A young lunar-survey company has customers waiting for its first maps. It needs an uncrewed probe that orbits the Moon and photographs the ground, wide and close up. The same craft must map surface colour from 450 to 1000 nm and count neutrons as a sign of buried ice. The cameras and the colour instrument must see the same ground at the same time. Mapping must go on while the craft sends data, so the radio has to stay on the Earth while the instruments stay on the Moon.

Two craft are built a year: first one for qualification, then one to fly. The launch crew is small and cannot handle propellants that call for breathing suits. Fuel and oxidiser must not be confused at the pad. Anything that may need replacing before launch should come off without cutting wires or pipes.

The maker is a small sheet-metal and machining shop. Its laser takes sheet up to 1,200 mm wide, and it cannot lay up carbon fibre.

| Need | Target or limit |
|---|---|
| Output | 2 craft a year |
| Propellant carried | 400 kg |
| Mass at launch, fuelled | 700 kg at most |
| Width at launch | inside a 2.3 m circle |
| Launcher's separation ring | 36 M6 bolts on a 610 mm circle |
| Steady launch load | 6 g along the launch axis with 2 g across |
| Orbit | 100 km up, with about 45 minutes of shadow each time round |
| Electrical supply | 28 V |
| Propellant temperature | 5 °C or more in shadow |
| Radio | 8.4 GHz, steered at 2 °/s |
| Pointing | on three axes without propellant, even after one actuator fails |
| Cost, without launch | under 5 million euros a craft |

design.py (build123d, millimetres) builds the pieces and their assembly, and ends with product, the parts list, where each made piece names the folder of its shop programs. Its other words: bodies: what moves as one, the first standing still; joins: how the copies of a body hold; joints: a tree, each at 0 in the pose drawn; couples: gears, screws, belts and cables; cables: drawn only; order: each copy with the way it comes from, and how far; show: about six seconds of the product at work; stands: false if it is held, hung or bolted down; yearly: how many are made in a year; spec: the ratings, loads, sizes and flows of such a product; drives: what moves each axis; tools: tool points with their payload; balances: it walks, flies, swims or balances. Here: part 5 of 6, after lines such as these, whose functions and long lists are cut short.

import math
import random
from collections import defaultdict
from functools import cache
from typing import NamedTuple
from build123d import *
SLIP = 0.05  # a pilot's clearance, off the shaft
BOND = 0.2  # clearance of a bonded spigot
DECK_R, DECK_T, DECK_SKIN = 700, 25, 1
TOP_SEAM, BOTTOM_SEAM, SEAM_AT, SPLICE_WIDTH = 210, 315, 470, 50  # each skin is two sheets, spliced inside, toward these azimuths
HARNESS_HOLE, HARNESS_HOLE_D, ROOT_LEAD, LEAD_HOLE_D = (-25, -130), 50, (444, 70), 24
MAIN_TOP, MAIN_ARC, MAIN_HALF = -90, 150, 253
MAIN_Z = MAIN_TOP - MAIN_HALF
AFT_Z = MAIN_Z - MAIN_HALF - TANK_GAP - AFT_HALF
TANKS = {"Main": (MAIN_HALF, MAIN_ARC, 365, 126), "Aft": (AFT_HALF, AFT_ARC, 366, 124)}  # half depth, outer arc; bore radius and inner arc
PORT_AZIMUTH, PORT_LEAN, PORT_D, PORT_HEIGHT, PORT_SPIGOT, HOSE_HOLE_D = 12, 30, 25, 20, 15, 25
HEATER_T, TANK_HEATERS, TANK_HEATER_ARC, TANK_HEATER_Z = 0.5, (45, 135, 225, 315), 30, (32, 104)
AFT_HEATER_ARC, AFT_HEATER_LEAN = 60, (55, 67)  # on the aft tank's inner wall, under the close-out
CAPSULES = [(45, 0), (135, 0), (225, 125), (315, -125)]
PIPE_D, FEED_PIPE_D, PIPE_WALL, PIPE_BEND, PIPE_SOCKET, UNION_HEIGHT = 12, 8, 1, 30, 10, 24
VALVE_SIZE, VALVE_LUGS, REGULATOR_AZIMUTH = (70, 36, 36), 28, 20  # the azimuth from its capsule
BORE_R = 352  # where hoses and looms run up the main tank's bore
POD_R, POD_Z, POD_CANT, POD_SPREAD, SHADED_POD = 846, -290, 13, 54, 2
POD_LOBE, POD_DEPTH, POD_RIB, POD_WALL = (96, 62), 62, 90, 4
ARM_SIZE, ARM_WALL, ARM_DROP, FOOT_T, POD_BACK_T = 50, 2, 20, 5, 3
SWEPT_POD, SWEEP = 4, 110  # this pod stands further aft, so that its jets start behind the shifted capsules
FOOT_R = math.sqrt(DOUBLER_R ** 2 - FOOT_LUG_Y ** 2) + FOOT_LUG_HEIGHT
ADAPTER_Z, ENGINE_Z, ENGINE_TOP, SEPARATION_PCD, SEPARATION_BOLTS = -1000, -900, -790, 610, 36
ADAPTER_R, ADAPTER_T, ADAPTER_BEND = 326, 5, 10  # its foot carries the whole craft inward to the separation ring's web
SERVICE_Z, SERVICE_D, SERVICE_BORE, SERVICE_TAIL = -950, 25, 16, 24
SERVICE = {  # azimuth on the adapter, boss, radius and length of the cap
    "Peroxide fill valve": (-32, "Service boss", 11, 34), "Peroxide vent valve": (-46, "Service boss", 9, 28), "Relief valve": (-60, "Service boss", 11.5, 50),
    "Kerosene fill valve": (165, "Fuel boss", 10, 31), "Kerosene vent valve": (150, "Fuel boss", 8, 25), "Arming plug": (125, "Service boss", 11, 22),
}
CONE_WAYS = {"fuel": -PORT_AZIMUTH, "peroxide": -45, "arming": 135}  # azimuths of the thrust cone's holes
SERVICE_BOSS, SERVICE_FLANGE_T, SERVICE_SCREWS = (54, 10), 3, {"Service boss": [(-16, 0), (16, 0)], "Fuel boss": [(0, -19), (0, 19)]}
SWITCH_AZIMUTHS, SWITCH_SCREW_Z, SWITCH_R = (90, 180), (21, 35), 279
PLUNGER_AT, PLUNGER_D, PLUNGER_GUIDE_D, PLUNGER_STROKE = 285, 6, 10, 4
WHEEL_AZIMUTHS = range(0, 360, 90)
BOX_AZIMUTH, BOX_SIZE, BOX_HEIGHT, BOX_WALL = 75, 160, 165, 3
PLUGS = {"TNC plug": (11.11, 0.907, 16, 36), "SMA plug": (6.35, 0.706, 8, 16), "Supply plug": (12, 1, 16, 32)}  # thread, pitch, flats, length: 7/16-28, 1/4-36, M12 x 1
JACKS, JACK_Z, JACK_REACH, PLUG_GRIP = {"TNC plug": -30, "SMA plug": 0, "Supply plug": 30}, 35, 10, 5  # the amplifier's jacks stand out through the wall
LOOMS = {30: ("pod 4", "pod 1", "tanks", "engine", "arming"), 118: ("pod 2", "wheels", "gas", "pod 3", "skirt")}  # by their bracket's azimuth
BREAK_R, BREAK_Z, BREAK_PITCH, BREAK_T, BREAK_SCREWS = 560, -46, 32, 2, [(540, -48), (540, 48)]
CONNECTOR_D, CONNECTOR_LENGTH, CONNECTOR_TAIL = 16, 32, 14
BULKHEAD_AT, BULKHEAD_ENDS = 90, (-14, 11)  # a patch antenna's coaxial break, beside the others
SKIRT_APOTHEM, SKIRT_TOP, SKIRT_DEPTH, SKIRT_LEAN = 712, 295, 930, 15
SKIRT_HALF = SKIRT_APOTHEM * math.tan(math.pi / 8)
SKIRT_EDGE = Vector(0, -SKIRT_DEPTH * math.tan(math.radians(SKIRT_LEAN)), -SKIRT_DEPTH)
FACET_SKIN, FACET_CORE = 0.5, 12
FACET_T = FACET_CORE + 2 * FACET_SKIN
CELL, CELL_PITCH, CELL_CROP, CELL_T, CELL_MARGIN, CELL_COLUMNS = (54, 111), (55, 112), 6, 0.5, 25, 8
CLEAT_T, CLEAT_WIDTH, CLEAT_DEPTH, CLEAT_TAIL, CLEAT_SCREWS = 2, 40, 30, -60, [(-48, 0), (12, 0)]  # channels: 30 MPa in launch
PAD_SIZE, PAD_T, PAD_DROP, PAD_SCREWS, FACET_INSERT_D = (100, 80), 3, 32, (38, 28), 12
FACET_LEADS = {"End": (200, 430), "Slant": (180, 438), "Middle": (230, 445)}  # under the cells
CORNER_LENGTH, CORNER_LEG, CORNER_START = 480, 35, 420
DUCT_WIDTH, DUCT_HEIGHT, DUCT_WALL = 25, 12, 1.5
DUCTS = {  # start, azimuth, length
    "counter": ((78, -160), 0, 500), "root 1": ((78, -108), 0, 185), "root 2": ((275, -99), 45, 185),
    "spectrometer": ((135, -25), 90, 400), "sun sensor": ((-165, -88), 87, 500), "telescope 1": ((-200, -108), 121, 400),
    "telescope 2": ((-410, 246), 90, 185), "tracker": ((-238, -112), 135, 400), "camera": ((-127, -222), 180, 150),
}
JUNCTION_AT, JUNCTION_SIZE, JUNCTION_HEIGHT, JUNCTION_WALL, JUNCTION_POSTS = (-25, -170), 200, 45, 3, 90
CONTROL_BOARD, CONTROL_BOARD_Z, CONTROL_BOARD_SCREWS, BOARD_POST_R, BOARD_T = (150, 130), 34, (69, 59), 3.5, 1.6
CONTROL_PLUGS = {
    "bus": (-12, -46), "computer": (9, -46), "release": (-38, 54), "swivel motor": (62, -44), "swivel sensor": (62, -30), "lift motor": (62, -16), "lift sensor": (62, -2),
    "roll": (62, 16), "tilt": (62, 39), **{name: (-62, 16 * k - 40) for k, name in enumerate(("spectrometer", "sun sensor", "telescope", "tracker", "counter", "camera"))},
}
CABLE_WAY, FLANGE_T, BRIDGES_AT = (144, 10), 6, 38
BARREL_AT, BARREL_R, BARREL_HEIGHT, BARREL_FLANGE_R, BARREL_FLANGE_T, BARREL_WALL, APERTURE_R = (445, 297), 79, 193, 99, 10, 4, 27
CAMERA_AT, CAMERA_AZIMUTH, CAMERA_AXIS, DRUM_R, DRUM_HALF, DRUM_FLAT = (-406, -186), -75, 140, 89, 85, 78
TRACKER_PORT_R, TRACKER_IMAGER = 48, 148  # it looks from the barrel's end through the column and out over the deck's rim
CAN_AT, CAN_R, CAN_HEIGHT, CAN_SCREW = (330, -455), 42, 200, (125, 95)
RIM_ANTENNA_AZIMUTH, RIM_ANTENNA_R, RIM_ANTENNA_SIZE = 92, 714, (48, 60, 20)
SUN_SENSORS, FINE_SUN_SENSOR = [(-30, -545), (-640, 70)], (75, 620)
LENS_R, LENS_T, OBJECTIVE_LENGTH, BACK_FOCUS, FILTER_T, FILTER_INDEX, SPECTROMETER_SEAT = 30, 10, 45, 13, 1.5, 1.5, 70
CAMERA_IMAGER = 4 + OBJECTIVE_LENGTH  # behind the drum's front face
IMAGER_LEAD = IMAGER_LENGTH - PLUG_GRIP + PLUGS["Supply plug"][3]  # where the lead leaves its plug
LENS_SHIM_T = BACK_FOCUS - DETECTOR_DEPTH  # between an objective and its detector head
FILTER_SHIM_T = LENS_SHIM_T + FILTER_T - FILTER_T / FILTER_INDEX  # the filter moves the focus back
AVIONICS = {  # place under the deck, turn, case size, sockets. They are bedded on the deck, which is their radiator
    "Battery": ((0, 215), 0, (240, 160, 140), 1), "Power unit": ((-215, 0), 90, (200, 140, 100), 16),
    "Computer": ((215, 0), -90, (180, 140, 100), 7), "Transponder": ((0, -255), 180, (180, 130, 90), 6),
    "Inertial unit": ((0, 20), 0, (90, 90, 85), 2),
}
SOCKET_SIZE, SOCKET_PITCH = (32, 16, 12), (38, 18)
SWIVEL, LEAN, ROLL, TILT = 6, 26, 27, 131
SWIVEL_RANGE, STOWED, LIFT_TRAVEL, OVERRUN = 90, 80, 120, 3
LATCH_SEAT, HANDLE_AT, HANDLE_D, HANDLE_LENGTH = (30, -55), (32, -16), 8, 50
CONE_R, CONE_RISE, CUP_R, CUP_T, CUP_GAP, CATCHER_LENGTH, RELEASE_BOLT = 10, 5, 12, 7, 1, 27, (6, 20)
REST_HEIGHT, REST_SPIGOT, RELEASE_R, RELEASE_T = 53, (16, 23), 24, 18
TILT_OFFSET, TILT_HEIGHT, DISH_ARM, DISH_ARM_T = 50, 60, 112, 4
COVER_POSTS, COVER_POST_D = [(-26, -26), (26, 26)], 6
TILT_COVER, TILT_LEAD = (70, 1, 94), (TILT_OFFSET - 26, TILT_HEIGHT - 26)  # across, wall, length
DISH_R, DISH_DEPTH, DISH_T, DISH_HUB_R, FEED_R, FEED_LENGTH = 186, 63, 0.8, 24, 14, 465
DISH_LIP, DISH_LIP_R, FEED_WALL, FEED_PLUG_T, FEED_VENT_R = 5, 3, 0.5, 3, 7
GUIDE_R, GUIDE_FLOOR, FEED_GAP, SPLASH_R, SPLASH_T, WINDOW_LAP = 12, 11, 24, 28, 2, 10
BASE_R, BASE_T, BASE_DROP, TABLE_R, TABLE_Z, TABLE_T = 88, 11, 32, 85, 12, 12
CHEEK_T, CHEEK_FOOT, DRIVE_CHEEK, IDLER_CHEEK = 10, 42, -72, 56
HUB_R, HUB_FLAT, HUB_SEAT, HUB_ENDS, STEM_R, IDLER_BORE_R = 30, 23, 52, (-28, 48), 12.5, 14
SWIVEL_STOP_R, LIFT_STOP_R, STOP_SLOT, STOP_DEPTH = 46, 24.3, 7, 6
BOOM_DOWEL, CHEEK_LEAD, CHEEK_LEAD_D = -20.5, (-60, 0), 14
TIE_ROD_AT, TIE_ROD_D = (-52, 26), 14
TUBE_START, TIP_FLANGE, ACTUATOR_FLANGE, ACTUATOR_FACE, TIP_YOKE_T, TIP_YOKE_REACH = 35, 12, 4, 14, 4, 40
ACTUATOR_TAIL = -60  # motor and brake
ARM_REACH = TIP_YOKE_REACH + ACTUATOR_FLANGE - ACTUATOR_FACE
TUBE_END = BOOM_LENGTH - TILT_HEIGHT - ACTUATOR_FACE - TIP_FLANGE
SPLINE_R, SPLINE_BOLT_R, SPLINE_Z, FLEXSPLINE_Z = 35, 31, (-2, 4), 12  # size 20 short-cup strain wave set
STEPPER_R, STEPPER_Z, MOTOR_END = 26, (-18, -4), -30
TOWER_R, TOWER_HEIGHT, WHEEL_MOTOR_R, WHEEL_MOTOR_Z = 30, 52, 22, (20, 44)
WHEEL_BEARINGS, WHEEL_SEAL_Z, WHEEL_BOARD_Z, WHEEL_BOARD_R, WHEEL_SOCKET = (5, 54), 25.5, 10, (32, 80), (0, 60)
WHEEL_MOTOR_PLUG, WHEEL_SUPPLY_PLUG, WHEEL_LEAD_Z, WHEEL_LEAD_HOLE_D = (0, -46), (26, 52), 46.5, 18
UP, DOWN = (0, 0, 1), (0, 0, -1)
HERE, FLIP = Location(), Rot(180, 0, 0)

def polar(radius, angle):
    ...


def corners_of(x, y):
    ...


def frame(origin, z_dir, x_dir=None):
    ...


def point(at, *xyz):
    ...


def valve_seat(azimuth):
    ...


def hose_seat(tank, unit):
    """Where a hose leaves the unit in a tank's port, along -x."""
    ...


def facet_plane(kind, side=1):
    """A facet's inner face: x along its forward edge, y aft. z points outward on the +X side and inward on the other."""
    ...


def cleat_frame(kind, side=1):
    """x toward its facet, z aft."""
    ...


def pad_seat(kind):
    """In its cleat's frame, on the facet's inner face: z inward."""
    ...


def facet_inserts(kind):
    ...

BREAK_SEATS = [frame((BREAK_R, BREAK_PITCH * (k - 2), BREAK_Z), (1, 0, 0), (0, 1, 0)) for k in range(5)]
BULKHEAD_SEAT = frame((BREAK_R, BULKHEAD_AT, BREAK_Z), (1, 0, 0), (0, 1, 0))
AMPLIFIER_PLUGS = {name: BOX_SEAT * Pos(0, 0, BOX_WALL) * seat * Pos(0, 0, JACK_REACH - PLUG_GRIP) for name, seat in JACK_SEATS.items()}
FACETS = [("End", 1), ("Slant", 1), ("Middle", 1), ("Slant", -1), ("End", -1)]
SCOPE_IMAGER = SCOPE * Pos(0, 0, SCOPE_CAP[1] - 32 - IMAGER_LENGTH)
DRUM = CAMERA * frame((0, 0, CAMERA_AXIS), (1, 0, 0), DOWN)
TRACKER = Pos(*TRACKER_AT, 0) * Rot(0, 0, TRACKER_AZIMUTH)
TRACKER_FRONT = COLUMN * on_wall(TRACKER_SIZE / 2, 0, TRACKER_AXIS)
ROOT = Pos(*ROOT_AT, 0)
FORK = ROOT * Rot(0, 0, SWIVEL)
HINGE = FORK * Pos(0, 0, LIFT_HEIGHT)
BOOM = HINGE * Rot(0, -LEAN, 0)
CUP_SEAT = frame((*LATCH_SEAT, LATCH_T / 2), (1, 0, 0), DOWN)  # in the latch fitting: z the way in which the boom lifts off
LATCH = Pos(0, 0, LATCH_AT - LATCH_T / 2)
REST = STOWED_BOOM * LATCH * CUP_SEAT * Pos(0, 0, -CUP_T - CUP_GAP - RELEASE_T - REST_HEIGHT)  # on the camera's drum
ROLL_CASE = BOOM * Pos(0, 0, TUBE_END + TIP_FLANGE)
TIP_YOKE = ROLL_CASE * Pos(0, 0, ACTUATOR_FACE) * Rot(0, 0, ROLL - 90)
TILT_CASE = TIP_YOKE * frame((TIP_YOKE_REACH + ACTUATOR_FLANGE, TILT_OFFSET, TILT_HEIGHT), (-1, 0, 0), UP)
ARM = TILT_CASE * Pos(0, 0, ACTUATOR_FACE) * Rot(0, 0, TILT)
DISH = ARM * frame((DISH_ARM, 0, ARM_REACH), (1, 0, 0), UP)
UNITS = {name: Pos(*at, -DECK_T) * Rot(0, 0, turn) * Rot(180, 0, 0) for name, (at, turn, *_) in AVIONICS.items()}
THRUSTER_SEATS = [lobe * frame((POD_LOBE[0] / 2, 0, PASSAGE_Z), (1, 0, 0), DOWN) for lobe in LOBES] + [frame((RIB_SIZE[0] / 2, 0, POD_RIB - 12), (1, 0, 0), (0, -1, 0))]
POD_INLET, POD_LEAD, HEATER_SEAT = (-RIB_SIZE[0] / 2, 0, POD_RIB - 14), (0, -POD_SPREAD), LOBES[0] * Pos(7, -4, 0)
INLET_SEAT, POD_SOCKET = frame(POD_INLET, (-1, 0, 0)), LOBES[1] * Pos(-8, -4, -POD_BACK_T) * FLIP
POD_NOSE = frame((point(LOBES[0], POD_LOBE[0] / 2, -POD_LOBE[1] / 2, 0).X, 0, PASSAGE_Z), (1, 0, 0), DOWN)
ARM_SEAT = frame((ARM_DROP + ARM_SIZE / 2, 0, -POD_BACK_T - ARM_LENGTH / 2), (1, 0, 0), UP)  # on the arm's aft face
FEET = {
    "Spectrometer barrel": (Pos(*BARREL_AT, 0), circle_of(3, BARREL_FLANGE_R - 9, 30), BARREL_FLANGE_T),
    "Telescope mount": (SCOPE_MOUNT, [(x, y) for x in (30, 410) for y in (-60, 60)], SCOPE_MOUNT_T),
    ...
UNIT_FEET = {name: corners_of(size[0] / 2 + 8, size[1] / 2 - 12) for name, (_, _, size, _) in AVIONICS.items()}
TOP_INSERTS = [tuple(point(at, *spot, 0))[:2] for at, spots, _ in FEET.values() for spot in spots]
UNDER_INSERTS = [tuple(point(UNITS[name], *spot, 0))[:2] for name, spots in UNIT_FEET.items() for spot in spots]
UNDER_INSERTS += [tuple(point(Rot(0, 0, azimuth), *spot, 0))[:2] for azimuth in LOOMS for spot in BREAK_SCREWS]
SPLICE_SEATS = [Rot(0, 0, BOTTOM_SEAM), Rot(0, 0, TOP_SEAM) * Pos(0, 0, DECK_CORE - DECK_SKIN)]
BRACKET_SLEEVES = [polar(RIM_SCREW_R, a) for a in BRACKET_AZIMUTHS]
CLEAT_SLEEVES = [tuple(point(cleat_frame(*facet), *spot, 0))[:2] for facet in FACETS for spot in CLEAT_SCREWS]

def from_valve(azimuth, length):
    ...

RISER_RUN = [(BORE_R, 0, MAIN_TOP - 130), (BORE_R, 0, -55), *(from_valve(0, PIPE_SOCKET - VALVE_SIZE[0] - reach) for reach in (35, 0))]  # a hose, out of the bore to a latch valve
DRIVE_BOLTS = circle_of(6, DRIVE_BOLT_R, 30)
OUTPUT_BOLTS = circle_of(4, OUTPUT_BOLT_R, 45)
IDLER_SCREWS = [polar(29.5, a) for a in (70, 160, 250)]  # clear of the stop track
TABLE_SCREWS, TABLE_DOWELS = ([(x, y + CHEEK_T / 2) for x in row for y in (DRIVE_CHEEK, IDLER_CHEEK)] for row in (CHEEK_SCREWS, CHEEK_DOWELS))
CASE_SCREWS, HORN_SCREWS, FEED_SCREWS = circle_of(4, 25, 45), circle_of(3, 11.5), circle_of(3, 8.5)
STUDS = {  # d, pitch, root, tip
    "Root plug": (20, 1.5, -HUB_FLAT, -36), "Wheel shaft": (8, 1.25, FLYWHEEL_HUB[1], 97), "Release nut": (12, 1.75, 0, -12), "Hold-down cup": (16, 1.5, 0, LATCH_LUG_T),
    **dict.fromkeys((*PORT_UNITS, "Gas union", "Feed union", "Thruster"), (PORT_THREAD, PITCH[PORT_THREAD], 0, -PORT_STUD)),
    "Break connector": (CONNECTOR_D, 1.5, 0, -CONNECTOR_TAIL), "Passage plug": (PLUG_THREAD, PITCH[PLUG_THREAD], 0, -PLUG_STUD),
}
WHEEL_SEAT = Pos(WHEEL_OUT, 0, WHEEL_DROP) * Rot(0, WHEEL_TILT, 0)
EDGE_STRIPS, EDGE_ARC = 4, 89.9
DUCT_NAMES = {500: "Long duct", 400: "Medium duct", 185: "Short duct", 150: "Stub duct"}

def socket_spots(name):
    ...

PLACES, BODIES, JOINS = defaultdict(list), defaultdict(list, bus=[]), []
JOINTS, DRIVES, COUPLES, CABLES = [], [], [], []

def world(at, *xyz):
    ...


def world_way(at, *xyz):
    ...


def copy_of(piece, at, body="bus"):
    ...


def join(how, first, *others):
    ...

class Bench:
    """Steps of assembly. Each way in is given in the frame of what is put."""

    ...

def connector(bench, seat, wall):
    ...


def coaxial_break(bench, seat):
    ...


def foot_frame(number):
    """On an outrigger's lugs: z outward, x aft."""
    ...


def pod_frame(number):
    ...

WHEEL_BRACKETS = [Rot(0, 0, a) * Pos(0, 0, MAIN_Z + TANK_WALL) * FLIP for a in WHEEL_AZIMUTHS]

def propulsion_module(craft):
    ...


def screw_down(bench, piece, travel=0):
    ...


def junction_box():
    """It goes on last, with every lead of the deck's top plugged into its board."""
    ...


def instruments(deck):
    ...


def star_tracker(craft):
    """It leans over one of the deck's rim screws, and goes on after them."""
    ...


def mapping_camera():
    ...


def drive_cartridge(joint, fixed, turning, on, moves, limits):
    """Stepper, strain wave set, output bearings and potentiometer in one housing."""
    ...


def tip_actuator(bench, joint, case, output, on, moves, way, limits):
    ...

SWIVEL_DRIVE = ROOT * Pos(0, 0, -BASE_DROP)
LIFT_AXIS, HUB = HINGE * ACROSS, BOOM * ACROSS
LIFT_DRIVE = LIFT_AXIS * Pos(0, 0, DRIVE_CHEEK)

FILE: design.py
def antenna(deck):
    base = Bench("gimbal foot")
    ring = base.put("Gimbal base", ROOT)
    join("press", base.put("Stop pin", ROOT * Pos(SWIVEL_STOP_R, 0, BASE_T - 22.5)), ring)
    limits = [-SWIVEL_RANGE - SWIVEL, SWIVEL_RANGE - SWIVEL]
    base.fit(drive_cartridge("swivel", SWIVEL_DRIVE, FORK * Pos(0, 0, -BASE_DROP), "bus", "fork", limits), ROOT, DOWN, 60)
    base.screws(3, 10, SWIVEL_DRIVE, DRIVE_BOLTS, -4, up=False)
    deck.fit(base, ROOT)
    screw_down(deck, "Gimbal base")

    fork = Bench("gimbal fork", "fork")
    join("press", fork.put("Turntable", FORK * Pos(0, 0, TABLE_Z)), *fork.several("Dowel", FORK * Pos(0, 0, TABLE_Z + TABLE_T - 6), TABLE_DOWELS))
    join("glue", fork.put("Drive cheek", LIFT_DRIVE, (1, 0, 0)), fork.put("Cheek bush", LIFT_DRIVE * Pos(*CHEEK_LEAD, 0) * FLIP))
    fork.put("Idler cheek", LIFT_AXIS * Pos(0, 0, IDLER_CHEEK), (1, 0, 0))
    fork.screws(5, 16, FORK, TABLE_SCREWS, TABLE_Z + 6, up=False)
    fork.put("Tie rod", LIFT_AXIS * Pos(*TIE_ROD_AT, 0), (0, 1, 0))
    fork.screws(4, 16, LIFT_AXIS, [TIE_ROD_AT], DRIVE_CHEEK, up=False)
    fork.screws(4, 16, LIFT_AXIS, [TIE_ROD_AT], IDLER_CHEEK + CHEEK_T)
    deck.fit(fork, FORK)
    deck.screws(4, 16, FORK, OUTPUT_BOLTS, TABLE_Z + TABLE_T, body="fork")
    limits = [LEAN - STOWED, LEAN - STOWED + LIFT_TRAVEL]
    deck.fit(drive_cartridge("lift", LIFT_DRIVE, HUB * Pos(0, 0, DRIVE_CHEEK), "fork", "boom", limits), LIFT_AXIS, DOWN, 55)
    deck.screws(3, 10, LIFT_DRIVE, DRIVE_BOLTS, -4, up=False, body="fork")

    barrel = Bench("hub", "boom")
    hub = barrel.put("Boom hub", HUB)
    _, outer = barrel.bearing("Idler bearing", HUB * Pos(0, 0, HUB_ENDS[1] - 7), "fork", "boom")
    join("press", hub, barrel.put("Dowel", BOOM * Pos(0, BOOM_DOWEL, HUB_FLAT - 6.5)))
    deck.fit(barrel, HINGE, path=[(0, 7.8, 0), (0, 0, 100)])
    deck.screws(4, 16, HUB, OUTPUT_BOLTS, HUB_ENDS[0] + 10, body="boom")
    join("press", hub, outer, deck.put("Stop pin", HUB * Pos(LIFT_STOP_R, 0, HUB_ENDS[1] - 15.5), body="boom"))
    deck.put("Idler stub", LIFT_AXIS, travel=30, body="fork")
    deck.screws(3, 10, LIFT_AXIS, IDLER_SCREWS, IDLER_CHEEK + CHEEK_T + 4, body="fork")

    boom = Bench("antenna boom", "boom")
    tube = boom.put("Boom tube", BOOM)
    latch = BOOM * LATCH
    join("glue", boom.put("Latch fitting", latch, travel=400), tube, boom.put("Latch handle", latch * Pos(*HANDLE_AT, 0), DOWN))
    seat = latch * CUP_SEAT
    boom.step([copy_of("Hold-down cup", seat, "boom"), copy_of("Hold-down bolt", seat * Pos(0, 0, RELEASE_BOLT[1] - CUP_GAP), "boom")], seat, DOWN)
    join("glue", tube, boom.put("Root plug", BOOM, DOWN, 60), boom.put("Tip plug", BOOM * Pos(0, 0, TUBE_END)))
    tip_actuator(boom, "roll", ROLL_CASE, TIP_YOKE, "boom", "tip", UP, [-90 - ROLL, 90 - ROLL])
    boom.screws(3, 10, ROLL_CASE, CASE_SCREWS, ACTUATOR_FLANGE)
    yoke = boom.put("Tip yoke", TIP_YOKE, body="tip")
    boom.screws(3, 8, TIP_YOKE, HORN_SCREWS, TIP_YOKE_T, body="tip")
    for seat in (Pos(0, 0, TIP_YOKE_T), frame((TIP_YOKE_REACH - TIP_YOKE_T, *TILT_LEAD), (-1, 0, 0))):
        join("glue", boom.put("Wall bush", TIP_YOKE * seat, travel=10, body="tip"), yoke)
    tip_actuator(boom, "tilt", TILT_CASE, ARM, "tip", "dish", DOWN, [-TILT, 0])
    boom.screws(3, 8, TILT_CASE, CASE_SCREWS, 0, up=False, body="tip")
    hood, at = Bench("tilt hood", "tip"), TILT_CASE * Pos(0, 0, ACTUATOR_FLANGE) * FLIP
    boom.several("Cover post", at, COVER_POSTS, body="tip")
    boom.screws(3, 10, at, COVER_POSTS, -TIP_YOKE_T, up=False, body="tip")
    join("weld", hood.put("Tilt cover", at), hood.put("Tilt cover lid", at * Pos(0, 0, TILT_COVER[2])))
    boom.fit(hood, at)
    boom.screws(3, 6, at, COVER_POSTS, sum(TILT_COVER[1:]), body="tip")
    arm = boom.put("Dish arm", ARM, body="dish")
    join("glue", arm, *[boom.put("Wall bush", at * Pos(0, 0, DISH_ARM_T), travel=10, body="dish") for at in (ARM, DISH * FLIP)])
    boom.screws(3, 8, ARM, HORN_SCREWS, DISH_ARM_T, body="dish")
    boom.put("Dish", DISH, body="dish")
    feed = boom.put("Feed base", DISH * Pos(0, 0, DISH_T), body="dish")
    boom.screws(3, 10, DISH, FEED_SCREWS, -DISH_ARM_T, up=False, body="dish")
    for piece, z in (("Feed window", 0), ("Splash plate", 0), ("Feed tube", 0), ("Feed plug", FEED_LENGTH - FEED_PLUG_T)):
        feed = join("glue", boom.put(piece, DISH * Pos(0, 0, DISH_T + z), body="dish"), feed)
    deck.fit(boom, BOOM)
    deck.put("Boom nut", BOOM * Pos(0, 0, -HUB_FLAT) * FLIP, body="boom", path=[(0, 0, 14), (200, 0, 0)])


def instrument_deck():
    deck, inside = Bench("deck"), Pos(0, 0, DECK_SKIN - DECK_T)
    under = [deck.put(piece, Pos(0, 0, -DECK_T)) for piece in ("Bottom skin", "Bottom segment")]
    splice = join("glue", deck.put("Skin splice", inside * SPLICE_SEATS[0]), *under)
    core = join("glue", deck.put("Deck core", inside), splice, *under)
    join("glue", core, *deck.several("Deck insert", inside, TOP_INSERTS + UNDER_INSERTS), *deck.several("Deck sleeve", inside, BRACKET_SLEEVES + CLEAT_SLEEVES))
    for k in range(EDGE_STRIPS):
        join("glue", deck.put("Deck edge", Rot(0, 0, 360 * k / EDGE_STRIPS) * inside * Pos(0, 0, BOND / 2)), core)
    splice = join("glue", deck.put("Skin splice", inside * SPLICE_SEATS[1]), core)
    top, segment = (join("glue", deck.put(piece, Pos(0, 0, -DECK_SKIN)), core, splice) for piece in ("Top skin", "Skin segment"))
    join("glue", core, deck.put("Harness bush", Pos(*HARNESS_HOLE, 0)), deck.put("Deck bush", Pos(*ROOT_LEAD, 0)),
         *[deck.put("Deck bush", Pos(x, y, -DECK_T) * FLIP) for x, y in SUN_SENSORS])
    for name, at in UNITS.items():
        deck.put(name, at, travel=150)
        deck.screws(5, 16, at, UNIT_FEET[name], FLANGE_T)
    for azimuth in LOOMS:
        turn = Rot(0, 0, azimuth)
        deck.put("Connector bracket", turn, DOWN)
        deck.screws(5, 12, turn, BREAK_SCREWS, -DECK_T - BREAK_T, up=False)
        for seat in BREAK_SEATS:
            connector(deck, turn * seat, BREAK_T)
        coaxial_break(deck, turn * BULKHEAD_SEAT)
    for start, azimuth, length in DUCTS.values():
        join("glue", deck.put(DUCT_NAMES[length], Pos(*start, DUCT_HEIGHT) * Rot(0, 0, azimuth) * FLIP, DOWN), top)
    for x, y in SUN_SENSORS:
        join("glue", deck.put("Sun sensor", Pos(x, y, 0)), segment if Vector(x, y).dot(Vector(polar(1, TOP_SEAM))) > SEAM_AT else top)
    antenna(deck)
    instruments(deck)
    return deck


def cell_layout(kind):
    """Each string's piece and corner on a facet."""
    columns = [(k, CELL_MARGIN + k * CELL_PITCH[1]) for k in range(CELL_COLUMNS)]
    if kind == "End":
        strings = [("Five cell string", Pos(20 + 30 * k, y)) if k < 5 else ("Four cell string", Pos(20 + 30 * k + CELL_PITCH[0], y)) for k, y in columns]
        return strings + [("Single cell", Pos(219, 610) * Rot(0, 0, 90))]
    if kind == "Slant":
        return [("Ten cell string", Pos(35 + 21 * k, y)) for k, y in columns]
    return [("Ten cell string", Pos(20, y)) for _, y in columns[:4]] + [("Two cell string", Pos(x, y)) for _, y in columns[4:] for x in (6, 475)]


def solar_skirt():
    skirt, inner = Bench("skirt"), {}
    for k, (kind, side) in enumerate(FACETS):
        panel, at, out = Bench(f"facet {k + 1}"), Location(facet_plane(kind, side)), (0, 0, side)
        layer = lambda depth, thickness: at * Pos(0, 0, depth if side > 0 else -depth - thickness)
        inner[kind, side] = panel.put(f"{kind} skin", layer(0, FACET_SKIN))
        core = join("glue", panel.put(f"{kind} core", layer(FACET_SKIN, FACET_CORE), out), inner[kind, side])
        join("glue", core, *panel.several("Facet insert", layer(FACET_SKIN, FACET_CORE), facet_inserts(kind), out))
        face = join("glue", panel.put(f"{kind} skin", layer(FACET_T - FACET_SKIN, FACET_SKIN), out), core)
        # the cells are bonded over an insulating polyimide film, which is left out
        join("glue", face, *panel.step([copy_of(piece, layer(FACET_T, CELL_T) * spot) for piece, spot in cell_layout(kind)], at, out))
        join("glue", panel.put("Facet bush", at * frame((*FACET_LEADS[kind], 0), (0, 0, -side))), core)
        mount, seat = Bench(f"facet mount {k + 1}"), cleat_frame(kind, side)
        pad = seat * pad_seat(kind)
        arm = join("weld", mount.put(f"{kind} cleat", seat), mount.put("Cleat pad", pad, DOWN))
        join("press", arm, *mount.several("Clinch nut", seat * Pos(0, 0, CLEAT_T), CLEAT_SCREWS))
        panel.fit(mount, pad)
        panel.screws(4, 12, pad, corners_of(*PAD_SCREWS), PAD_T)
        skirt.fit(panel, at, out)
    for side in (1, -1):
        for kind, (x, y), toward in (("End", (SKIRT_APOTHEM, -SKIRT_HALF), -1), ("Middle", (SKIRT_HALF, -SKIRT_APOTHEM), 1)):
            slant, along = facet_plane("Slant", side), SKIRT_EDGE.normalized()
            middle = Vector(side * x, y, SKIRT_TOP) + along * (CORNER_START + CORNER_LENGTH / 2)
            at = frame(middle, slant.z_dir * side, along.cross(slant.z_dir) * toward)
            join("glue", skirt.put(f"{kind} corner", at, DOWN), inner["Slant", side], inner[kind, side if kind == "End" else 1])
    return skirt


def assemble_craft():
    craft = Bench()
    propulsion_module(craft)
    craft.fit(instrument_deck(), HERE, UP, 200)
    craft.screws(6, 35, HERE, BRACKET_SLEEVES, 0)
    star_tracker(craft)
    craft.fit(mapping_camera(), HERE)
    screw_down(craft, "Camera pedestal")
    craft.fit(junction_box(), HERE)
    screw_down(craft, "Junction cover", 60)
    craft.fit(solar_skirt(), HERE, (0, -1, 0), 1000)
    craft.screws(6, 35, HERE, CLEAT_SLEEVES, 0)
    return craft.steps


ORDER = assemble_craft()


# ---------------------------------------------------------------- cables and hoses

WIRE, COAX, HOSE = "#2c2c2c plastic", "#8a6a48 plastic", "stainless steel"
UNDER_DECK, UNDER_UNITS, ON_DECK, ON_CROWN, ON_SHELF = -40, -190, 5.5, MAIN_TOP + 3, -298  # heights of the runs
BAY_R, WINDOW_R, CROWN_LANE, RIM_LANE, TIE_PITCH = 338, 215, 460, 685, 15
LEAD_PLUG = (5, 8)  # across, length: units that share a loom come off by plugs of their own
FEED_COAX, FEED_JUMPER = 8, 3.6  # 0.45 and 1 dB/m at 8.4 GHz: 2.4 dB from the amplifier to the feed
BREAKS = {name: Rot(0, 0, azimuth) * Pos(0, seat.position.Y, 0) for azimuth, names in LOOMS.items() for name, seat in zip(names, BREAK_SEATS)}
CIRCUIT_STARTS = {"End": (0,), "Slant": (0, 4), "Middle": (0, 2, 5)}  # strings that no link joins to the row before
STRING_CELLS = {"Single cell": 1, "Two cell string": 2, "Four cell string": 4, "Five cell string": 5, "Ten cell string": 10}
SOCKETS_TAKEN = defaultdict(int)


def via(at, *spots, body="bus"):
    return [(body, point(at, *spot)) for spot in spots]


def radial(azimuth, *spots):
    return via(Rot(0, 0, azimuth), *[(r, 0, z) for r, z in spots])


def cable(d, route, finish=WIRE):
    """Runs straight from corner to corner, and round each at five diameters where there is room."""
    bodies, spots = zip(*route)
    legs = [b - a for a, b in zip(spots, spots[1:])]
    wish = [0, *(max(2, 5 * d * math.tan(math.radians(a.get_angle(b)) / 2)) for a, b in zip(legs, legs[1:])), 0]
    room = [min(1, (leg.length - 0.5) / (a + b or 1)) for leg, a, b in zip(legs, wish, wish[1:])]
    cut = [w * min(a, b) for w, a, b in zip(wish, [1] + room, room + [1])]
    through = [[bodies[n], world(HERE, *(spots[n] + leg.normalized() * (sign * cut[n]))), world_way(HERE, *leg)]
               for k, leg in enumerate(legs) for n, sign in ((k, 1), (k + 1, -1))]
    CABLES.append({"d": d, "finish": finish, "through": through})


def unit_lead(d, route):
    """A lead that ends in its unit's own plug."""
    (_, before), (body, end) = route[-2:]
    back = (body, end + (before - end).normalized() * LEAD_PLUG[1])
    cable(d, route[:-1] + [back])
    cable(LEAD_PLUG[0], [back, (body, end)], HOSE)


def round_about(r, z, start, end):
    """Round the craft's axis from tie to tie, to an azimuth."""
    return [spot for azimuth in range(end, start, TIE_PITCH if end < start else -TIE_PITCH)[::-1] for spot in radial(azimuth, (r, z))]


def socket(unit):
    """A unit's next free socket, and the drop to a level of its own under the units."""
    x, y, z = socket_spots(unit)[SOCKETS_TAKEN[unit]]
    SOCKETS_TAKEN[unit] += 1
    face, level = y + SOCKET_SIZE[1] / 2, 3 * sum(SOCKETS_TAKEN.values()) - UNDER_UNITS - DECK_T
    bend = face + 16 + (AVIONICS[unit][2][2] - z) / 2
    return via(UNITS[unit], (x, face, z), (x, bend, z), (x, bend, level))


def outboard(unit, lane, z=UNDER_DECK):
    """From a unit, beneath its neighbours, and up into the gap under the deck."""
    start = socket(unit)
    return start + via(lane, (BAY_R, 0, start[-1][1].Z), (BAY_R, 0, z))


def to_break(unit, name, side=0):
    lane = BREAKS[name] * Pos(0, side, 0)
    return outboard(unit, lane, BREAK_Z) + via(lane, (BREAK_R - CONNECTOR_TAIL, 0, BREAK_Z))


def from_break(name, r, side=0):
    """From a loom's plug, back under its bracket and over the tank's crown."""
    end = BREAK_R + CONNECTOR_LENGTH
    return via(BREAKS[name] * Pos(0, side, 0), (end, 0, BREAK_Z), (end + 28, 0, BREAK_Z), (end + 28, 0, ON_CROWN), (r, 0, ON_CROWN))


def down_bore(name):
    return from_break(name, BORE_R) + via(BREAKS[name], (BORE_R, 0, ON_SHELF + 40))


def through_window(azimuth, side):
    return via(Rot(0, 0, azimuth), (WINDOW_R + 60, side, ON_SHELF), (WINDOW_R + 60, side, -640))


def valve_lead(azimuth):
    return via(valve_seat(azimuth) * Pos(-VALVE_SIZE[0] / 2, -11, 12), (-20, 0, 0), (0, 0, 0))


def valve_hose(azimuth):
    return via(valve_seat(azimuth) * Pos(-VALVE_SIZE[0] / 2, 0, VALVE_SIZE[2] / 2), (-35, 0, 0), (0, 0, 0))


def to_port(tank, unit, reach=110, lift=0):
    return via(hose_seat(tank, unit), (-reach, 0, lift), (0, 0, lift))


def plug(name):
    x, y = CONTROL_PLUGS[name]
    return via(Pos(*JUNCTION_AT, 0), (x, -y, CONTROL_BOARD_Z - BOARD_T), (x, -y, ON_DECK))


def ducted(name, mouth, *ducts, lane=0):
    """From a plug of the control board, out of a cable way, and through ducts."""
    route = plug(name) + via(Pos(*JUNCTION_AT, ON_DECK), *[(*spot, 0) for spot in mouth])
    for k, duct in enumerate(ducts):
        start, azimuth, length = DUCTS[duct]
        ends = [-13 if k else -18] + [length + 16] * (duct == ducts[-1])
        route += via(Pos(*start, ON_DECK) * Rot(0, 0, azimuth), *[(x, lane, 0) for x in ends])
    return route


def drive_leads(joint, at, body, approach):
    cable(2, approach(f"{joint} motor") + via(at, (-19, 0, MOTOR_END - 16), (-19, 0, STEPPER_Z[0]), body=body))
    cable(1.2, approach(f"{joint} sensor") + via(at, (-SPLINE_BOLT_R, 0, MOTOR_END - 11), (-SPLINE_BOLT_R, 0, 40.5), (-23, 0, 40.5), body=body))


def boom_cables():
    lanes = {"feed": (0, 1.65), "roll": (2.3, -0.3), "tilt": (-2.3, -0.3), "lift motor": (0.8, -2.2), "lift sensor": (-1, -2.4)}  # side by side in the hollow shafts

    def to_root(name):
        lane = 7.5 - 3 * (list(CONTROL_PLUGS).index(name) - 3)
        hole = Pos(*ROOT_LEAD, 0) * Rot(0, 0, 45)
        return ducted(name, [(68, 62 + lane)], "root 1", "root 2", lane=lane) + via(hole, (0, lane, ON_DECK), (0, lane, -76))

    def to_fork(name, start=None):
        a, b = lanes[name]
        return (start or to_root(name)) + via(FORK, (a, b, -82 - a)) + via(FORK, (a, b, 44 + b), (a, DRIVE_CHEEK - 12, 44 + b), body="fork")

    def to_boom(name, start=None):
        a, b = lanes[name]
        loop = DRIVE_CHEEK + MOTOR_END - 22 + b
        return to_fork(name, start) + via(HINGE, (a, loop, b - 60), (a, loop, -b), body="fork") + via(BOOM, (a, b, -b), (a, b, 50), (4 * a, b, 95), body="boom")

    def at_tip(name):
        a, b = lanes[name]
        return via(BOOM, (4 * a, b, TUBE_END - 150), body="boom")

    def to_hood(name, side):
        (a, b), (y, z) = lanes[name], TILT_LEAD
        route = at_tip(name) + via(ROLL_CASE, (a, b, turn), (a, b, ACTUATOR_TAIL), body="boom")
        return route + via(TIP_YOKE, (0, side, -10), (0, side, 14), (0, y + side, z), (TIP_YOKE_REACH + ACTUATOR_FLANGE - turn, y + side, z), body="tip")

    turn = ACTUATOR_TAIL - 21
    drive_leads("swivel", SWIVEL_DRIVE, "bus", to_root)
    drive_leads("lift", LIFT_DRIVE, "fork", to_fork)
    cable(2.2, to_boom("roll") + at_tip("roll") + via(ROLL_CASE, (14, 0, turn), (14, 0, ACTUATOR_TAIL), body="boom"))
    cable(2.2, to_boom("tilt") + to_hood("tilt", -1.85) + via(TILT_CASE, (0, -14, turn), (0, -14, ACTUATOR_TAIL), body="tip"))
    fixed = amplifier_lead("TNC plug")[::-1] + round_about(490, -36, BOX_AZIMUTH - 10, 17)
    root = to_boom("feed", fixed[-1:] + radial(13, (490, -36), (490, -82)))
    feed = via(ARM, (0, 0, ARM_REACH), (DISH_ARM + DISH_T + GUIDE_FLOOR, 0, ARM_REACH), body="dish")
    for d, route in ((FEED_COAX, fixed), (FEED_JUMPER, root), (FEED_COAX, root[-1:] + at_tip("feed")),
                     (FEED_JUMPER, to_hood("feed", 1.1) + via(TILT_CASE, (0, 0, turn), body="tip") + feed)):
        cable(d, route, COAX)


def amplifier_lead(name):
    lane = Rot(0, 0, BOX_AZIMUTH) * Pos(0, JACKS[name], 0)
    return via(lane, (490, 0, -36)) + via(AMPLIFIER_PLUGS[name], (0, 0, 66), (0, 0, PLUGS[name][3]))


def instrument_cables():
    (x, y), lead = BARREL_AT, BARREL_HEIGHT - SPECTROMETER_SEAT - FILTER_SHIM_T - IMAGER_LEAD
    cable(3, ducted("spectrometer", [(55, 80), (55, 115)], "spectrometer") + via(HERE, (310, 391, ON_DECK), (310, y, 22), (x - 55, y, 22), (x - 28, y, ON_DECK), (x, y, ON_DECK), (x, y, lead)))
    cable(3, ducted("sun sensor", [(-115, 52)], "sun sensor")[:-1] + via(HERE, (-139, 405, 7)) + via(Pos(*FINE_SUN_SENSOR, 0), (-205, 0, 8), (-90, 0, 25), (-42, 0, 25)))
    cable(3, ducted("telescope", [(-115, 36)], "telescope 1", "telescope 2") + via(SCOPE_IMAGER, (0, 0, IMAGER_LEAD + 27), (0, 0, IMAGER_LEAD)))
    back = TRACKER_IMAGER + LENS_SHIM_T + IMAGER_LEAD
    cable(3, ducted("tracker", [(-115, 20)], "tracker") + via(TRACKER, (122, -88, 70)) + via(TRACKER_FRONT, (-60, 0, back + 24), (0, 0, back + 24), (0, 0, back)))
    cable(3, ducted("camera", [], "camera")[:-1] + via(HERE, (-293, -222, ON_DECK), (-293, -222, 45)) + via(DRUM, (60, 95, -112), (1.2, 0, -112), (1.2, 0, DRUM_HALF - CAMERA_IMAGER - LENS_SHIM_T - IMAGER_LEAD)))
    release = plug("release") + via(HERE, (-100, -226, ON_DECK), (-297, -226, ON_DECK), (-297, -226, 45))
    cable(2, release + via(DRUM, (60, 95, -116), (-1.6, 0, -116), (-1.6, 0, -70)) + via(REST, (0, 0, -50), (0, 0, REST_HEIGHT + STUDS["Release nut"][3])))
    cable(3, ducted("counter", [], "counter")[:-1] + via(HERE, (612, -160, ON_DECK)) + via(Pos(*CAN_AT, 0), (282, 220, ON_DECK), (0, 110, 14), (0, 0, 14), (0, 0, 25)))
    for x, y in SUN_SENSORS:
        cable(2, outboard("Computer", Rot(0, 0, math.degrees(math.atan2(y, x)))) + via(HERE, (x, y, UNDER_DECK), (x, y, 0)))


def service_end(name):
    return radial(SERVICE[name][0], (275, SERVICE_Z), (ADAPTER_R + SERVICE_BOSS[1] - SERVICE_TAIL, SERVICE_Z))


def through_cone(way, side, out=0):
    return via(Rot(0, 0, CONE_WAYS[way]), (142 + out, side, -730), (237 + out, side, -895))


def pressurant_hoses():
    """Three capsules press the main tank, 990 bar litres for 760 needed; the fourth presses the aft one, 330 for 190."""
    main, aft = to_port("Main", "Tank sensor", 50), to_port("Aft", "Tank sensor")
    first, second, third, last = (azimuth + REGULATOR_AZIMUTH for azimuth, _ in CAPSULES)
    for azimuth, r, end in ((first, 390, 25), (second, 380, 25), (last, 380, 360)):
        cable(4, valve_hose(azimuth)[::-1] + round_about(r, -66, azimuth, end) + main[:1], HOSE)
    cable(4, valve_hose(third)[::-1] + radial(third, (BORE_R, -66), (BORE_R, -220)) + through_window(225, 20) + radial(225, (120, -680)) + aft[:1], HOSE)
    for inlet in (main, aft):
        cable(9, inlet, HOSE)
    vent = through_cone("peroxide", -6)
    cable(4, main[:1] + radial(PORT_AZIMUTH, (BORE_R, -220)) + through_window(45, -35) + vent + service_end("Peroxide vent valve"), HOSE)
    cable(4, vent[-1:] + service_end("Relief valve"), HOSE)
    cable(4, aft[:1] + radial(90, (60, -690)) + through_cone("arming", 8) + service_end("Kerosene vent valve"), HOSE)

def propellant_hoses():
    """No peroxide is locked in: each latch valve relieves backward, so oxygen drives it home to the tank, and leaves by the tank's relief valve."""
    main, aft = to_port("Main", "Isolation valve"), to_port("Aft", "Isolation valve")
    cable(9, main[::-1] + radial(0, (0, -690), (0, ENGINE_TOP)), HOSE)
    cable(9, aft[::-1] + radial(-PORT_AZIMUTH, (214, -855), (147, -739), (22, -739), (22, ENGINE_TOP)), HOSE)
    cable(6, main[:1] + through_cone("peroxide", 2) + service_end("Peroxide fill valve"), HOSE)
    cable(6, aft[:1] + round_about(280, -900, 0, SERVICE["Kerosene fill valve"][0] - 8) + service_end("Kerosene fill valve"), HOSE)
    for azimuth in range(0, 360, 90):
        riser = radial(azimuth + 45, (34, ENGINE_TOP), (34, -700), (WINDOW_R + 40, -620), (WINDOW_R + 40, ON_SHELF + 10))
        cable(6, riser + radial(azimuth, (BORE_R, ON_SHELF + 20)) + via(Rot(0, 0, azimuth), *RISER_RUN[1:]), HOSE)


def patch_break(name, r):
    """A patch antenna's line: from the transponder to its bulkhead, and on from there over the tank's crown."""
    azimuth = next(a for a, names in LOOMS.items() if name in names)
    lane, reach = Rot(0, 0, azimuth) * Pos(0, BULKHEAD_AT, 0), PLUGS["SMA plug"][3] - PLUG_GRIP
    inner, outer = BREAK_R + BULKHEAD_ENDS[0] - reach, BREAK_R + BULKHEAD_ENDS[1] + reach
    cable(2.2, outboard("Transponder", lane, BREAK_Z) + via(lane, (inner, 0, BREAK_Z)), COAX)
    return via(lane, (outer, 0, BREAK_Z), (outer + 28, 0, BREAK_Z), (outer + 28, 0, ON_CROWN), (r, 0, ON_CROWN))


def pod_loom(number, azimuth, start):
    """Round the crown, under the outrigger's foot and through its arm, with a branch to each unit on the way."""
    name, turn, pod, r = f"pod {number}", Rot(0, 0, azimuth), pod_frame(number), CROWN_LANE + 6 + 6 * (number % 2)

    def trunk(side):
        route = round_about(r + side, ON_CROWN, start, azimuth - 6) + radial(azimuth - 6 - side / 10, (600, ON_CROWN))
        return route + via(turn, (FOOT_R - 3, -14 - side, -170), (FOOT_R - 3, -14 - side, -280)) + via(foot_frame(number), (ARM_DROP, -side, -3))

    hub, plug_end = via(pod, (ARM_DROP, 0, 14)), via(pod * POD_SOCKET, (0, 0, CONNECTOR_LENGTH + 18), (0, 0, CONNECTOR_LENGTH))
    cable(3, from_break(name, r) + trunk(0) + via(pod, (ARM_DROP - 4, 0, -POD_BACK_T)) + hub)
    unit_lead(2, radial(azimuth - 6, (490, ON_CROWN)) + valve_lead(azimuth))
    unit_lead(2, radial(azimuth - 6, (590, ON_CROWN)) + via(Pos(from_valve(azimuth, 30)) * turn, (0, -25, 0), (0, -PIPE_D / 2, 0)))
    unit_lead(2, radial(azimuth - 6, (r, ON_CROWN)) + via(turn * Pos(RISER_RUN[2]), (0, -25, 0), (0, -7, 0)))
    unit_lead(2, hub + via(pod * HEATER_SEAT, (0, 0, 14), (0, 0, HEATER_T)))
    cable(3, hub + via(pod, (5, -30, 14)) + via(pod * POD_SOCKET, (0, 0, -CONNECTOR_TAIL - 28), (0, 0, -CONNECTOR_TAIL)))
    far, near, middle = (pod * seat for seat in THRUSTER_SEATS)
    tie = via(near, (42, 0, 16))
    cable(3, via(near, (15, 0, 16), (83, 0, 16)) + plug_end)
    cable(2, via(far, (15, 0, 16), (42, 0, 16)) + tie)
    cable(2, via(middle, (15, 0, 38), (32, 0, 38), (32, 90, 38)) + tie)
    if number != SHADED_POD:
        unit_lead(2, hub + via(pod, (10, -36, 14), (*POD_LEAD, 45), (*POD_LEAD, POD_DEPTH)))
    if number % 2:
        cable(2.2, patch_break(name, r + 4) + trunk(4) + via(pod * ARM_SEAT, (0, 0, 4 - ARM_SIZE / 2), (0, 0, 0)), COAX)
    elif number == SWEPT_POD:
        unit_lead(2, tie + via(pod * POD_NOSE, (42, 0, 5), (25, 0, 5)))
    else:
        unit_lead(2, via(pod * ARM_SEAT, (0, 0, -ARM_SIZE / 2), (0, 0, 0)))


def tank_loom():
    trunk = down_bore("tanks") + through_window(45, -20)
    cable(4, trunk)
    unit_lead(2, via(BREAKS["tanks"], (BORE_R, 0, -130)) + to_port("Main", "Tank sensor", 60, 8))
    for port in (("Main", "Isolation valve"), ("Aft", "Tank sensor")):
        unit_lead(2, trunk[-1:] + to_port(*port, lift=8))
    unit_lead(2, trunk[-1:] + through_cone("fuel", 8) + to_port("Aft", "Isolation valve", lift=8))
    unit_lead(2, trunk[-1:] + through_cone("peroxide", 8) + [(body, spot + (0, 0, 5.6)) for body, spot in service_end("Peroxide fill valve")])
    half, _, bore, arc = TANKS["Aft"]
    r, depth = polar(arc + HEATER_T, 90 + sum(AFT_HEATER_LEAN) / 2)
    r, z = bore + arc + r, AFT_Z - half + arc - depth
    way_out = via(hose_seat("Aft", "Isolation valve"), (-110, -8, 0), (-35, -8, 0))
    cable(2, trunk[-1:] + through_cone("fuel", -8) + way_out + round_about(BORE_R, z, -1, TANK_HEATERS[-1]))
    for azimuth in TANK_HEATERS:
        unit_lead(2, radial(azimuth, (BORE_R, z), (r, z)))
    z, face = MAIN_Z + TANK_HEATER_Z[1] - 6, TANKS["Main"][2] - SLIP - HEATER_T
    cable(2, round_about(BORE_R, z, 20, TANK_HEATERS[-1] + TIE_PITCH))
    for azimuth in TANK_HEATERS:
        unit_lead(2, radial(azimuth + TIE_PITCH, (BORE_R, z), (face, z)))


def wheel_loom():
    hub = via(HERE, (0, 0, ON_SHELF))
    cable(3, to_break("Computer", "wheels", 5))
    cable(5, down_bore("wheels") + radial(118, (280, ON_SHELF)) + hub)
    for azimuth, bracket in zip(WHEEL_AZIMUTHS, WHEEL_BRACKETS):
        at, board = bracket * WHEEL_SEAT, WHEEL_BOARD_Z + BOARD_T
        cable(4, hub + radial(azimuth - 45, (WINDOW_R - 50, ON_SHELF), (WINDOW_R - 50, -360)) + via(at, (*WHEEL_SOCKET, -45), (*WHEEL_SOCKET, -8)))
        cable(4, via(at, (*WHEEL_SOCKET, 4), (*WHEEL_SOCKET, board + 24), (*WHEEL_SUPPLY_PLUG, board + 24), (*WHEEL_SUPPLY_PLUG, board)))
        cable(2.5, via(at, (*WHEEL_MOTOR_PLUG, board), (*WHEEL_MOTOR_PLUG, WHEEL_LEAD_Z), (0, -19, WHEEL_LEAD_Z), (0, -14, WHEEL_MOTOR_Z[1] + 0.5)))


def skirt_loom():
    """It is tied to the cleats, and comes and goes with the skirt."""
    start = via(BREAKS["skirt"], (BREAK_R + CONNECTOR_LENGTH, 0, BREAK_Z), (RIM_LANE - 20, 0, BREAK_Z))
    cable(5, start + round_about(RIM_LANE, -62, 130, 345))
    for kind, side in FACETS:
        facet = Location(facet_plane(kind, side))
        hole = facet * Pos(*FACET_LEADS[kind], 0)
        tie = TIE_PITCH * round(math.degrees(math.atan2(hole.position.Y, hole.position.X)) / TIE_PITCH)
        cable(4, radial(tie, (RIM_LANE, -62)) + via(hole, (0, 0, -25 * side), (0, 0, FACET_T * side)))
        for k, (piece, corner) in enumerate(cell_layout(kind)):
            if k not in CIRCUIT_STARTS[kind]:
                far = round(corner.position.Y / CELL_PITCH[1]) % 2
                link = facet * corner * Pos(22 + far * (STRING_CELLS[piece] - 1) * CELL_PITCH[0], 0, side * (FACET_T + CELL_T + 0.4))
                cable(0.8, via(link, (0, -9, 0), (0, 8, 0)), "silver")


def module_looms():
    for name in BREAKS:
        cable(5 if name in ("arming", "wheels", "skirt") else 4, to_break("Power unit", name))
    for pod in ((1, 0, 20), (2, 90, 105), (3, 180, 130), (4, -90, 15)):
        pod_loom(*pod)
    regulators = [azimuth + REGULATOR_AZIMUTH for azimuth, _ in CAPSULES]
    cable(4, from_break("gas", CROWN_LANE) + round_about(CROWN_LANE, ON_CROWN, 125, regulators[0] + 356))
    for azimuth in regulators:
        unit_lead(2, radial(azimuth - 4, (CROWN_LANE, ON_CROWN)) + valve_lead(azimuth))
    cable(4, down_bore("engine") + through_window(45, 20) + radial(90, (25, -720), (25, ENGINE_TOP)))
    cone = through_cone("arming", 0, 6)
    cable(5, down_bore("arming") + through_window(45, 35) + cone + service_end("Arming plug"))
    for azimuth in SWITCH_AZIMUTHS:
        unit_lead(3, cone[-1:] + radial(azimuth, (PLUNGER_AT, ADAPTER_Z + 65), (PLUNGER_AT, ADAPTER_Z + 21)))
    tank_loom()
    wheel_loom()
    skirt_loom()


def avionics_cables():
    for a, b, d in (("Battery", "Power unit", 6), ("Power unit", "Computer", 4), ("Power unit", "Transponder", 3), ("Power unit", "Inertial unit", 3),
                    ("Computer", "Transponder", 3), ("Computer", "Inertial unit", 3)):
        cable(d, socket(a) + socket(b)[::-1])
    for name, unit in (("bus", "Power unit"), ("computer", "Computer")):
        (body, top), _ = plug(name)
        cable(4, [(body, top), (body, Vector(top.X, top.Y, UNDER_UNITS - 50))] + socket(unit)[::-1])
    lane = Rot(0, 0, BOX_AZIMUTH)
    cable(2.5, outboard("Power unit", lane * Pos(0, JACKS["Supply plug"], 0)) + amplifier_lead("Supply plug"))
    cable(2.2, outboard("Transponder", lane) + amplifier_lead("SMA plug"), COAX)
    cable(2.2, outboard("Transponder", Rot(0, 0, RIM_ANTENNA_AZIMUTH), -30) + via(FEET["Rim antenna"][0], (6, 0, -30), (6, 0, 0)), COAX)


def harness():
    avionics_cables()
    module_looms()
    boom_cables()
    instrument_cables()
    pressurant_hoses()
    propellant_hoses()
    return CABLES


def copies(piece, shape):
    return [at * shape for at in PLACES[piece]]


# ---------------------------------------------------------------- parts list

AL_6061, AL_6063, AL_5052, STAINLESS = "aluminium 6061-T6", "aluminium 6063-T6", "aluminium 5052-H32", "stainless steel 304"
BARE, STEEL, GOLD, COPPER = "aluminium", "stainless steel", "gold", "#d9a66e paint"
BLACK, DARK, GREY, DECK_GREY = "#1c1c1e paint", "#3c3b3f paint", "#6c6c70 paint", "#4d504a paint"
LIGHT, WHITE, PALE = "#949496 paint", "#d4d4d2 paint", "#aaaac4 paint"
TAN, PALE_GOLD, CELL_BLUE, FOIL = "#b09a66 paint", "#d6cd8c paint", "#161a4e plastic", "#b8701c plastic"
STEPPER = "frameless stepper motor 52 x 14, 1.8 degrees, 0.35 N m, 28 V 1 A"
WHEEL_MOTOR = "frameless brushless motor 44 x 24 with Hall sensors, eight poles, 0.0696 N m/A, 28 V 2 A"
STRAIN_WAVE = "strain wave reducer set, short cup size 20, 120:1"
TIP_ACTUATOR = "hollow-shaft stepper actuator size 11, 100:1, with potentiometer and power-off brake, 28 V 0.4 A"
HOLD_DOWN = "hold-down cup M16 x 1.5, hardened 90 degree seat, with captive M6 bolt and sprung catcher"

MADE = {  # material, finish
    "Main fore shell": (AL_6061, GOLD),
    "Main rear shell": (AL_6061, GOLD),
    "Main inner shell": (AL_6061, GOLD),
    "Aft outer shell": (AL_6061, GOLD),
    "Aft inner shell": (AL_6061, GOLD),
    "Capsule half": (AL_6061, GOLD),
    "Tank lug": (AL_6061, BARE),
    "Tank port": (AL_6061, BARE),
    "Intertank shell": (AL_6061, BARE),
    "Capsule boss": (AL_6061, BARE),
    "Main blanket": ("fabric", GOLD),
    "Box blanket": ("fabric", GOLD),
    "Aft blanket": ("fabric", GOLD),
    "Capsule blanket": ("fabric", GOLD),
    "Capsule yoke": (AL_6061, GOLD),
    "Offset yoke": (AL_6061, GOLD),
    "Thruster feed line": (STAINLESS, WHITE),
    "Upper pressurant line": (STAINLESS, WHITE),
    "Far pressurant line": (STAINLESS, WHITE),
    "Near pressurant line": (STAINLESS, WHITE),
    "Upper fill line": (STAINLESS, WHITE),
    "Far fill line": (STAINLESS, WHITE),
    "Near fill line": (STAINLESS, WHITE),
    "Launch adapter": (AL_6061, BARE),
    "Thrust cone": (AL_6061, BARE),
    "Wheel shelf": (AL_6061, BARE),
    "Wheel bracket": (AL_5052, BARE),
    "Outrigger foot": (AL_6061, GOLD),
    "Outrigger arm": (AL_6061, DARK),
    "Pod back": (AL_6061, DARK),
    "Thruster pod": (AL_6061, GREY),
    "Deck bracket": ("titanium grade 2", DARK),
    "Box base": (AL_6061, GOLD),
    "Box wall": (AL_6061, GOLD),
    "Radiator": (AL_6061, WHITE),
    "Top skin": (AL_6061, DECK_GREY),
    "Bottom skin": (AL_6061, DECK_GREY),
    "Skin segment": (AL_6061, DECK_GREY),
    "Deck edge": (AL_5052, GREY),
    "End skin": (AL_6061, LIGHT),
    "Slant skin": (AL_6061, LIGHT),
    "Middle skin": (AL_6061, LIGHT),
    "End cleat": (AL_6063, LIGHT),
    "Slant cleat": (AL_6063, LIGHT),
    "Middle cleat": (AL_6063, LIGHT),
    "End corner": (AL_5052, LIGHT),
    "Middle corner": (AL_5052, LIGHT),
    "Long duct": (AL_6063, WHITE),
    "Medium duct": (AL_6063, WHITE),
    "Short duct": (AL_6063, WHITE),
    "Stub duct": (AL_6063, WHITE),
    "Junction cover": (AL_6061, LIGHT),
    "Control board": ("FR4", "green plastic"),
    "Spectrometer barrel": (AL_6061, TAN),
    "Spectrometer front": (AL_6061, TAN),
    "Telescope mount": (AL_5052, PALE_GOLD),
    "Telescope body": (AL_6061, PALE_GOLD),
    "Telescope tube": (AL_6061, PALE),
    "Telescope cap": (AL_6061, PALE_GOLD),
    "Telescope baffle": (AL_5052, BLACK),
    "Camera baffle": (AL_5052, BLACK),
    "Baffle rim": (AL_6061, PALE),
    "Camera pedestal": (AL_6061, PALE),
    "Camera drum": (AL_6061, PALE),
    "Drum lid": (AL_6061, PALE),
    "Boom rest": (AL_6061, PALE),
    "Detector can": (AL_6061, PALE),
    "Tracker base": (AL_6061, BLACK),
    "Tracker column": (AL_6061, BLACK),
    "Tracker lid": (AL_6061, BLACK),
    "Tracker barrel": (AL_6061, BLACK),
    "Drive housing": (AL_6061, COPPER),
    "Gimbal base": (AL_6061, COPPER),
    "Turntable": (AL_6061, COPPER),
    "Drive cheek": (AL_6061, COPPER),
    "Idler cheek": (AL_6061, COPPER),
    "Idler stub": (AL_6061, COPPER),
    "Boom hub": (AL_6061, COPPER),
    "Rotor shaft": (STAINLESS, STEEL),
    "Output shaft": (STAINLESS, STEEL),
    "Bearing retainer": (STAINLESS, STEEL),
    "Tie rod": (STAINLESS, STEEL),
    "Wheel shaft": (STAINLESS, STEEL),
    "Wheel spacer": (STAINLESS, STEEL),
    "Flywheel": (STAINLESS, STEEL),
    "Motor housing": (AL_6061, BLACK),
    "Root plug": (AL_6061, BLACK),
    "Boom tube": (AL_6061, BLACK),
    "Tip plug": (AL_6061, BLACK),
    "Latch fitting": (AL_6061, DARK),
    "Tip yoke": (AL_5052, DARK),
    "Tilt cover": (AL_6061, PALE),
    "Tilt cover lid": (AL_6061, PALE),
    "Dish arm": (AL_5052, DARK),
    "Dish": (AL_5052, DARK),
    "Feed base": (AL_6061, PALE),
    "Feed tube": (AL_6061, PALE),
    "Wheel base": (AL_6061, BARE),
    "Bearing cap": (AL_6061, BARE),
    "Wheel cover": (AL_5052, BARE),
    "Wheel board": ("FR4", "green plastic"),
    "Yoke saddle": (AL_6061, GOLD),
    "Cover post": (AL_6061, BARE),
    "Feed plug": (AL_6061, PALE),
    "Splash plate": (AL_6061, DARK),
    "Main strap": (AL_6061, BARE),
    "Aft strap": (AL_6061, BARE),
    "Main vane": (AL_6061, BARE),
    "Aft vane": (AL_6061, BARE),
    "Gallery": (AL_6061, BARE),
    "Panel blanket": ("fabric", GOLD),
    "Service boss": (AL_6061, BARE),
    "Hoist boss": (AL_6061, BARE),
    "Connector bracket": (AL_5052, BARE),
    "Bottom segment": (AL_6061, DECK_GREY),
    "Skin splice": (AL_6061, BARE),
    "Cleat pad": (AL_6061, LIGHT),
    "Mirror bracket": (AL_5052, BLACK),
    "Foot doubler": (AL_6061, GOLD),
    "Telescope gusset": (AL_5052, PALE_GOLD),
    "Mirror seat": (AL_6061, PALE_GOLD),
    "Lens cell": (AL_6061, BARE),
    "Focus shim": (AL_6061, BARE),
    "Baffle foot": (AL_6061, PALE),
    "Tracker rib": (AL_6061, BLACK),
    "Latch handle": (AL_6061, DARK),
    "Bearing keeper": (STAINLESS, STEEL),
    "Box lug": (AL_6061, BARE),
    "Foot lug": (AL_6061, BARE),
    "Hoist doubler": (AL_6061, BARE),
    "Fuel boss": (AL_6061, BARE),
    "Pickup tube": (AL_6061, BARE),
    "Swept arm": (AL_6061, DARK),
    "Long feed line": (STAINLESS, WHITE),
    "Lens shim": (AL_6061, BARE),
    "Spectrometer shim": (AL_6061, BARE),
    "Fore crown blanket": ("fabric", GOLD),
    "Rear crown blanket": ("fabric", GOLD),
    "Saddle blanket": ("fabric", GOLD),
    "Waist blanket": ("fabric", GOLD),
    "Closeout blanket": ("fabric", GOLD),
    "Engine blanket": ("fabric", BARE),
}
BOUGHT = {  # designation, finish, material, grams
    "Regulator": ("helium regulator, 20 to 3 bar, with inlet latch valve, pressure transducer, check and relief valves, lead plug, 28 V 10 W", STEEL, STAINLESS, 352),
    "Latch valve": ("propellant latch valve with back-relief at 1 bar, filter, heater, two thermostats and lead plug, 28 V 10 W", STEEL, STAINLESS, 352),
    "Fill valve": ("foot-mounted fill and drain valve for 12 mm tube", STEEL, STAINLESS, 95),
    "Isolation valve": ("propellant latch valve M14 x 1.5 with back-relief at 1 bar, heater, two thermostats and lead plug, 28 V 10 W", STEEL, STAINLESS, 302),
    "Tank sensor": ("pressure and temperature transducer M14 x 1.5, 0 to 6 bar, with side gas port and lead plug", STEEL, STAINLESS, 112),
    "Gas union": ("stud coupling for 12 mm tube, M14 x 1.5 with face seal", STEEL, STAINLESS, 38),
    "Feed union": ("stud coupling for 8 mm tube, M14 x 1.5 with face seal", STEEL, STAINLESS, 43),
    "Gallery screen": ("woven aluminium screen, Dutch twill, 20 micron, on a backing mesh", BARE, AL_5052, 110),
    "Tank heater": ("polyimide foil heater 190 x 72 with thermostat, cut-out and lead plug, 28 V 20 W", FOIL, "PET", 12),
    "Aft heater": ("polyimide foil heater 400 x 26 with thermostat, cut-out and lead plug, 28 V 15 W", FOIL, "PET", 10),
    "Pod heater": ("polyimide foil heater 52 x 42 with thermostat, cut-out and lead plug, 28 V 18 W", FOIL, "PET", 4),
    "Line jacket": ("insulated heater sleeve for 8 mm tube with thermostat, cut-out and lead plug, 28 V 2 W", WHITE, "fabric", 14),
    "Long jacket": ("insulated heater sleeve for 8 mm tube, long, with thermostat, cut-out and lead plug, 28 V 2 W", WHITE, "fabric", 17),
    "Hose jacket": ("insulated heater sleeve for 6 mm hose with thermostat, cut-out and lead plug, 28 V 2 W", WHITE, "fabric", 16),
    "Passage plug": ("screw plug M10 x 1 with face seal, ISO 9974-4", STEEL, STAINLESS, 7),
    "Thruster": ("peroxide thruster 5 N at 3 bar, inlet stud M14 x 1.5 with face seal, with valve, bed heater, two thermostats and flying lead, 28 V 10 W", PALE, STAINLESS, 380),
    "Main engine": ("peroxide and kerosene engine 350 N at 3 bar, with valves, thruster manifold, heaters and thermostats, 28 V 45 W", DARK, STAINLESS, 4500),
    "Peroxide fill valve": ("flanged oxidiser fill and drain valve, coupling M18 x 1.5 right-hand, with cap, heater, thermostat and lead plug, 28 V 2 W", STEEL, STAINLESS, 112),
    "Peroxide vent valve": ("flanged oxidiser vent valve, coupling M14 x 1.5 right-hand, with cap", STEEL, STAINLESS, 80),
    "Kerosene fill valve": ("flanged fuel fill and drain valve, coupling M16 x 1.5 left-hand, with cap", STEEL, STAINLESS, 95),
    "Kerosene vent valve": ("flanged fuel vent valve, coupling M12 x 1.5 left-hand, with cap", STEEL, STAINLESS, 70),
    "Relief valve": ("flanged relief valve for peroxide, 3.3 bar, with thrust-free outlet", STEEL, STAINLESS, 130),
    "Separation ring": ("fly-away half of a 24 inch separation ring, 36 bolts, chromated", BARE, AL_6061, 950),
    "TNC plug": ("vented TNC plug for 8 mm coaxial cable, 50 ohm, 18 GHz", STEEL, STAINLESS, 30),
    "SMA plug": ("SMA plug for 2.2 mm coaxial cable, 50 ohm, 18 GHz", STEEL, STAINLESS, 3.5),
    "Supply plug": ("keyed circular plug M12 x 1, 8 ways", STEEL, AL_6061, 14),
    "SMA bulkhead": ("SMA bulkhead adapter, jack to jack, 50 ohm, 18 GHz", STEEL, STAINLESS, 6),
    "SMA nut": ("panel nut 1/4-36", STEEL, STAINLESS, 0.8),
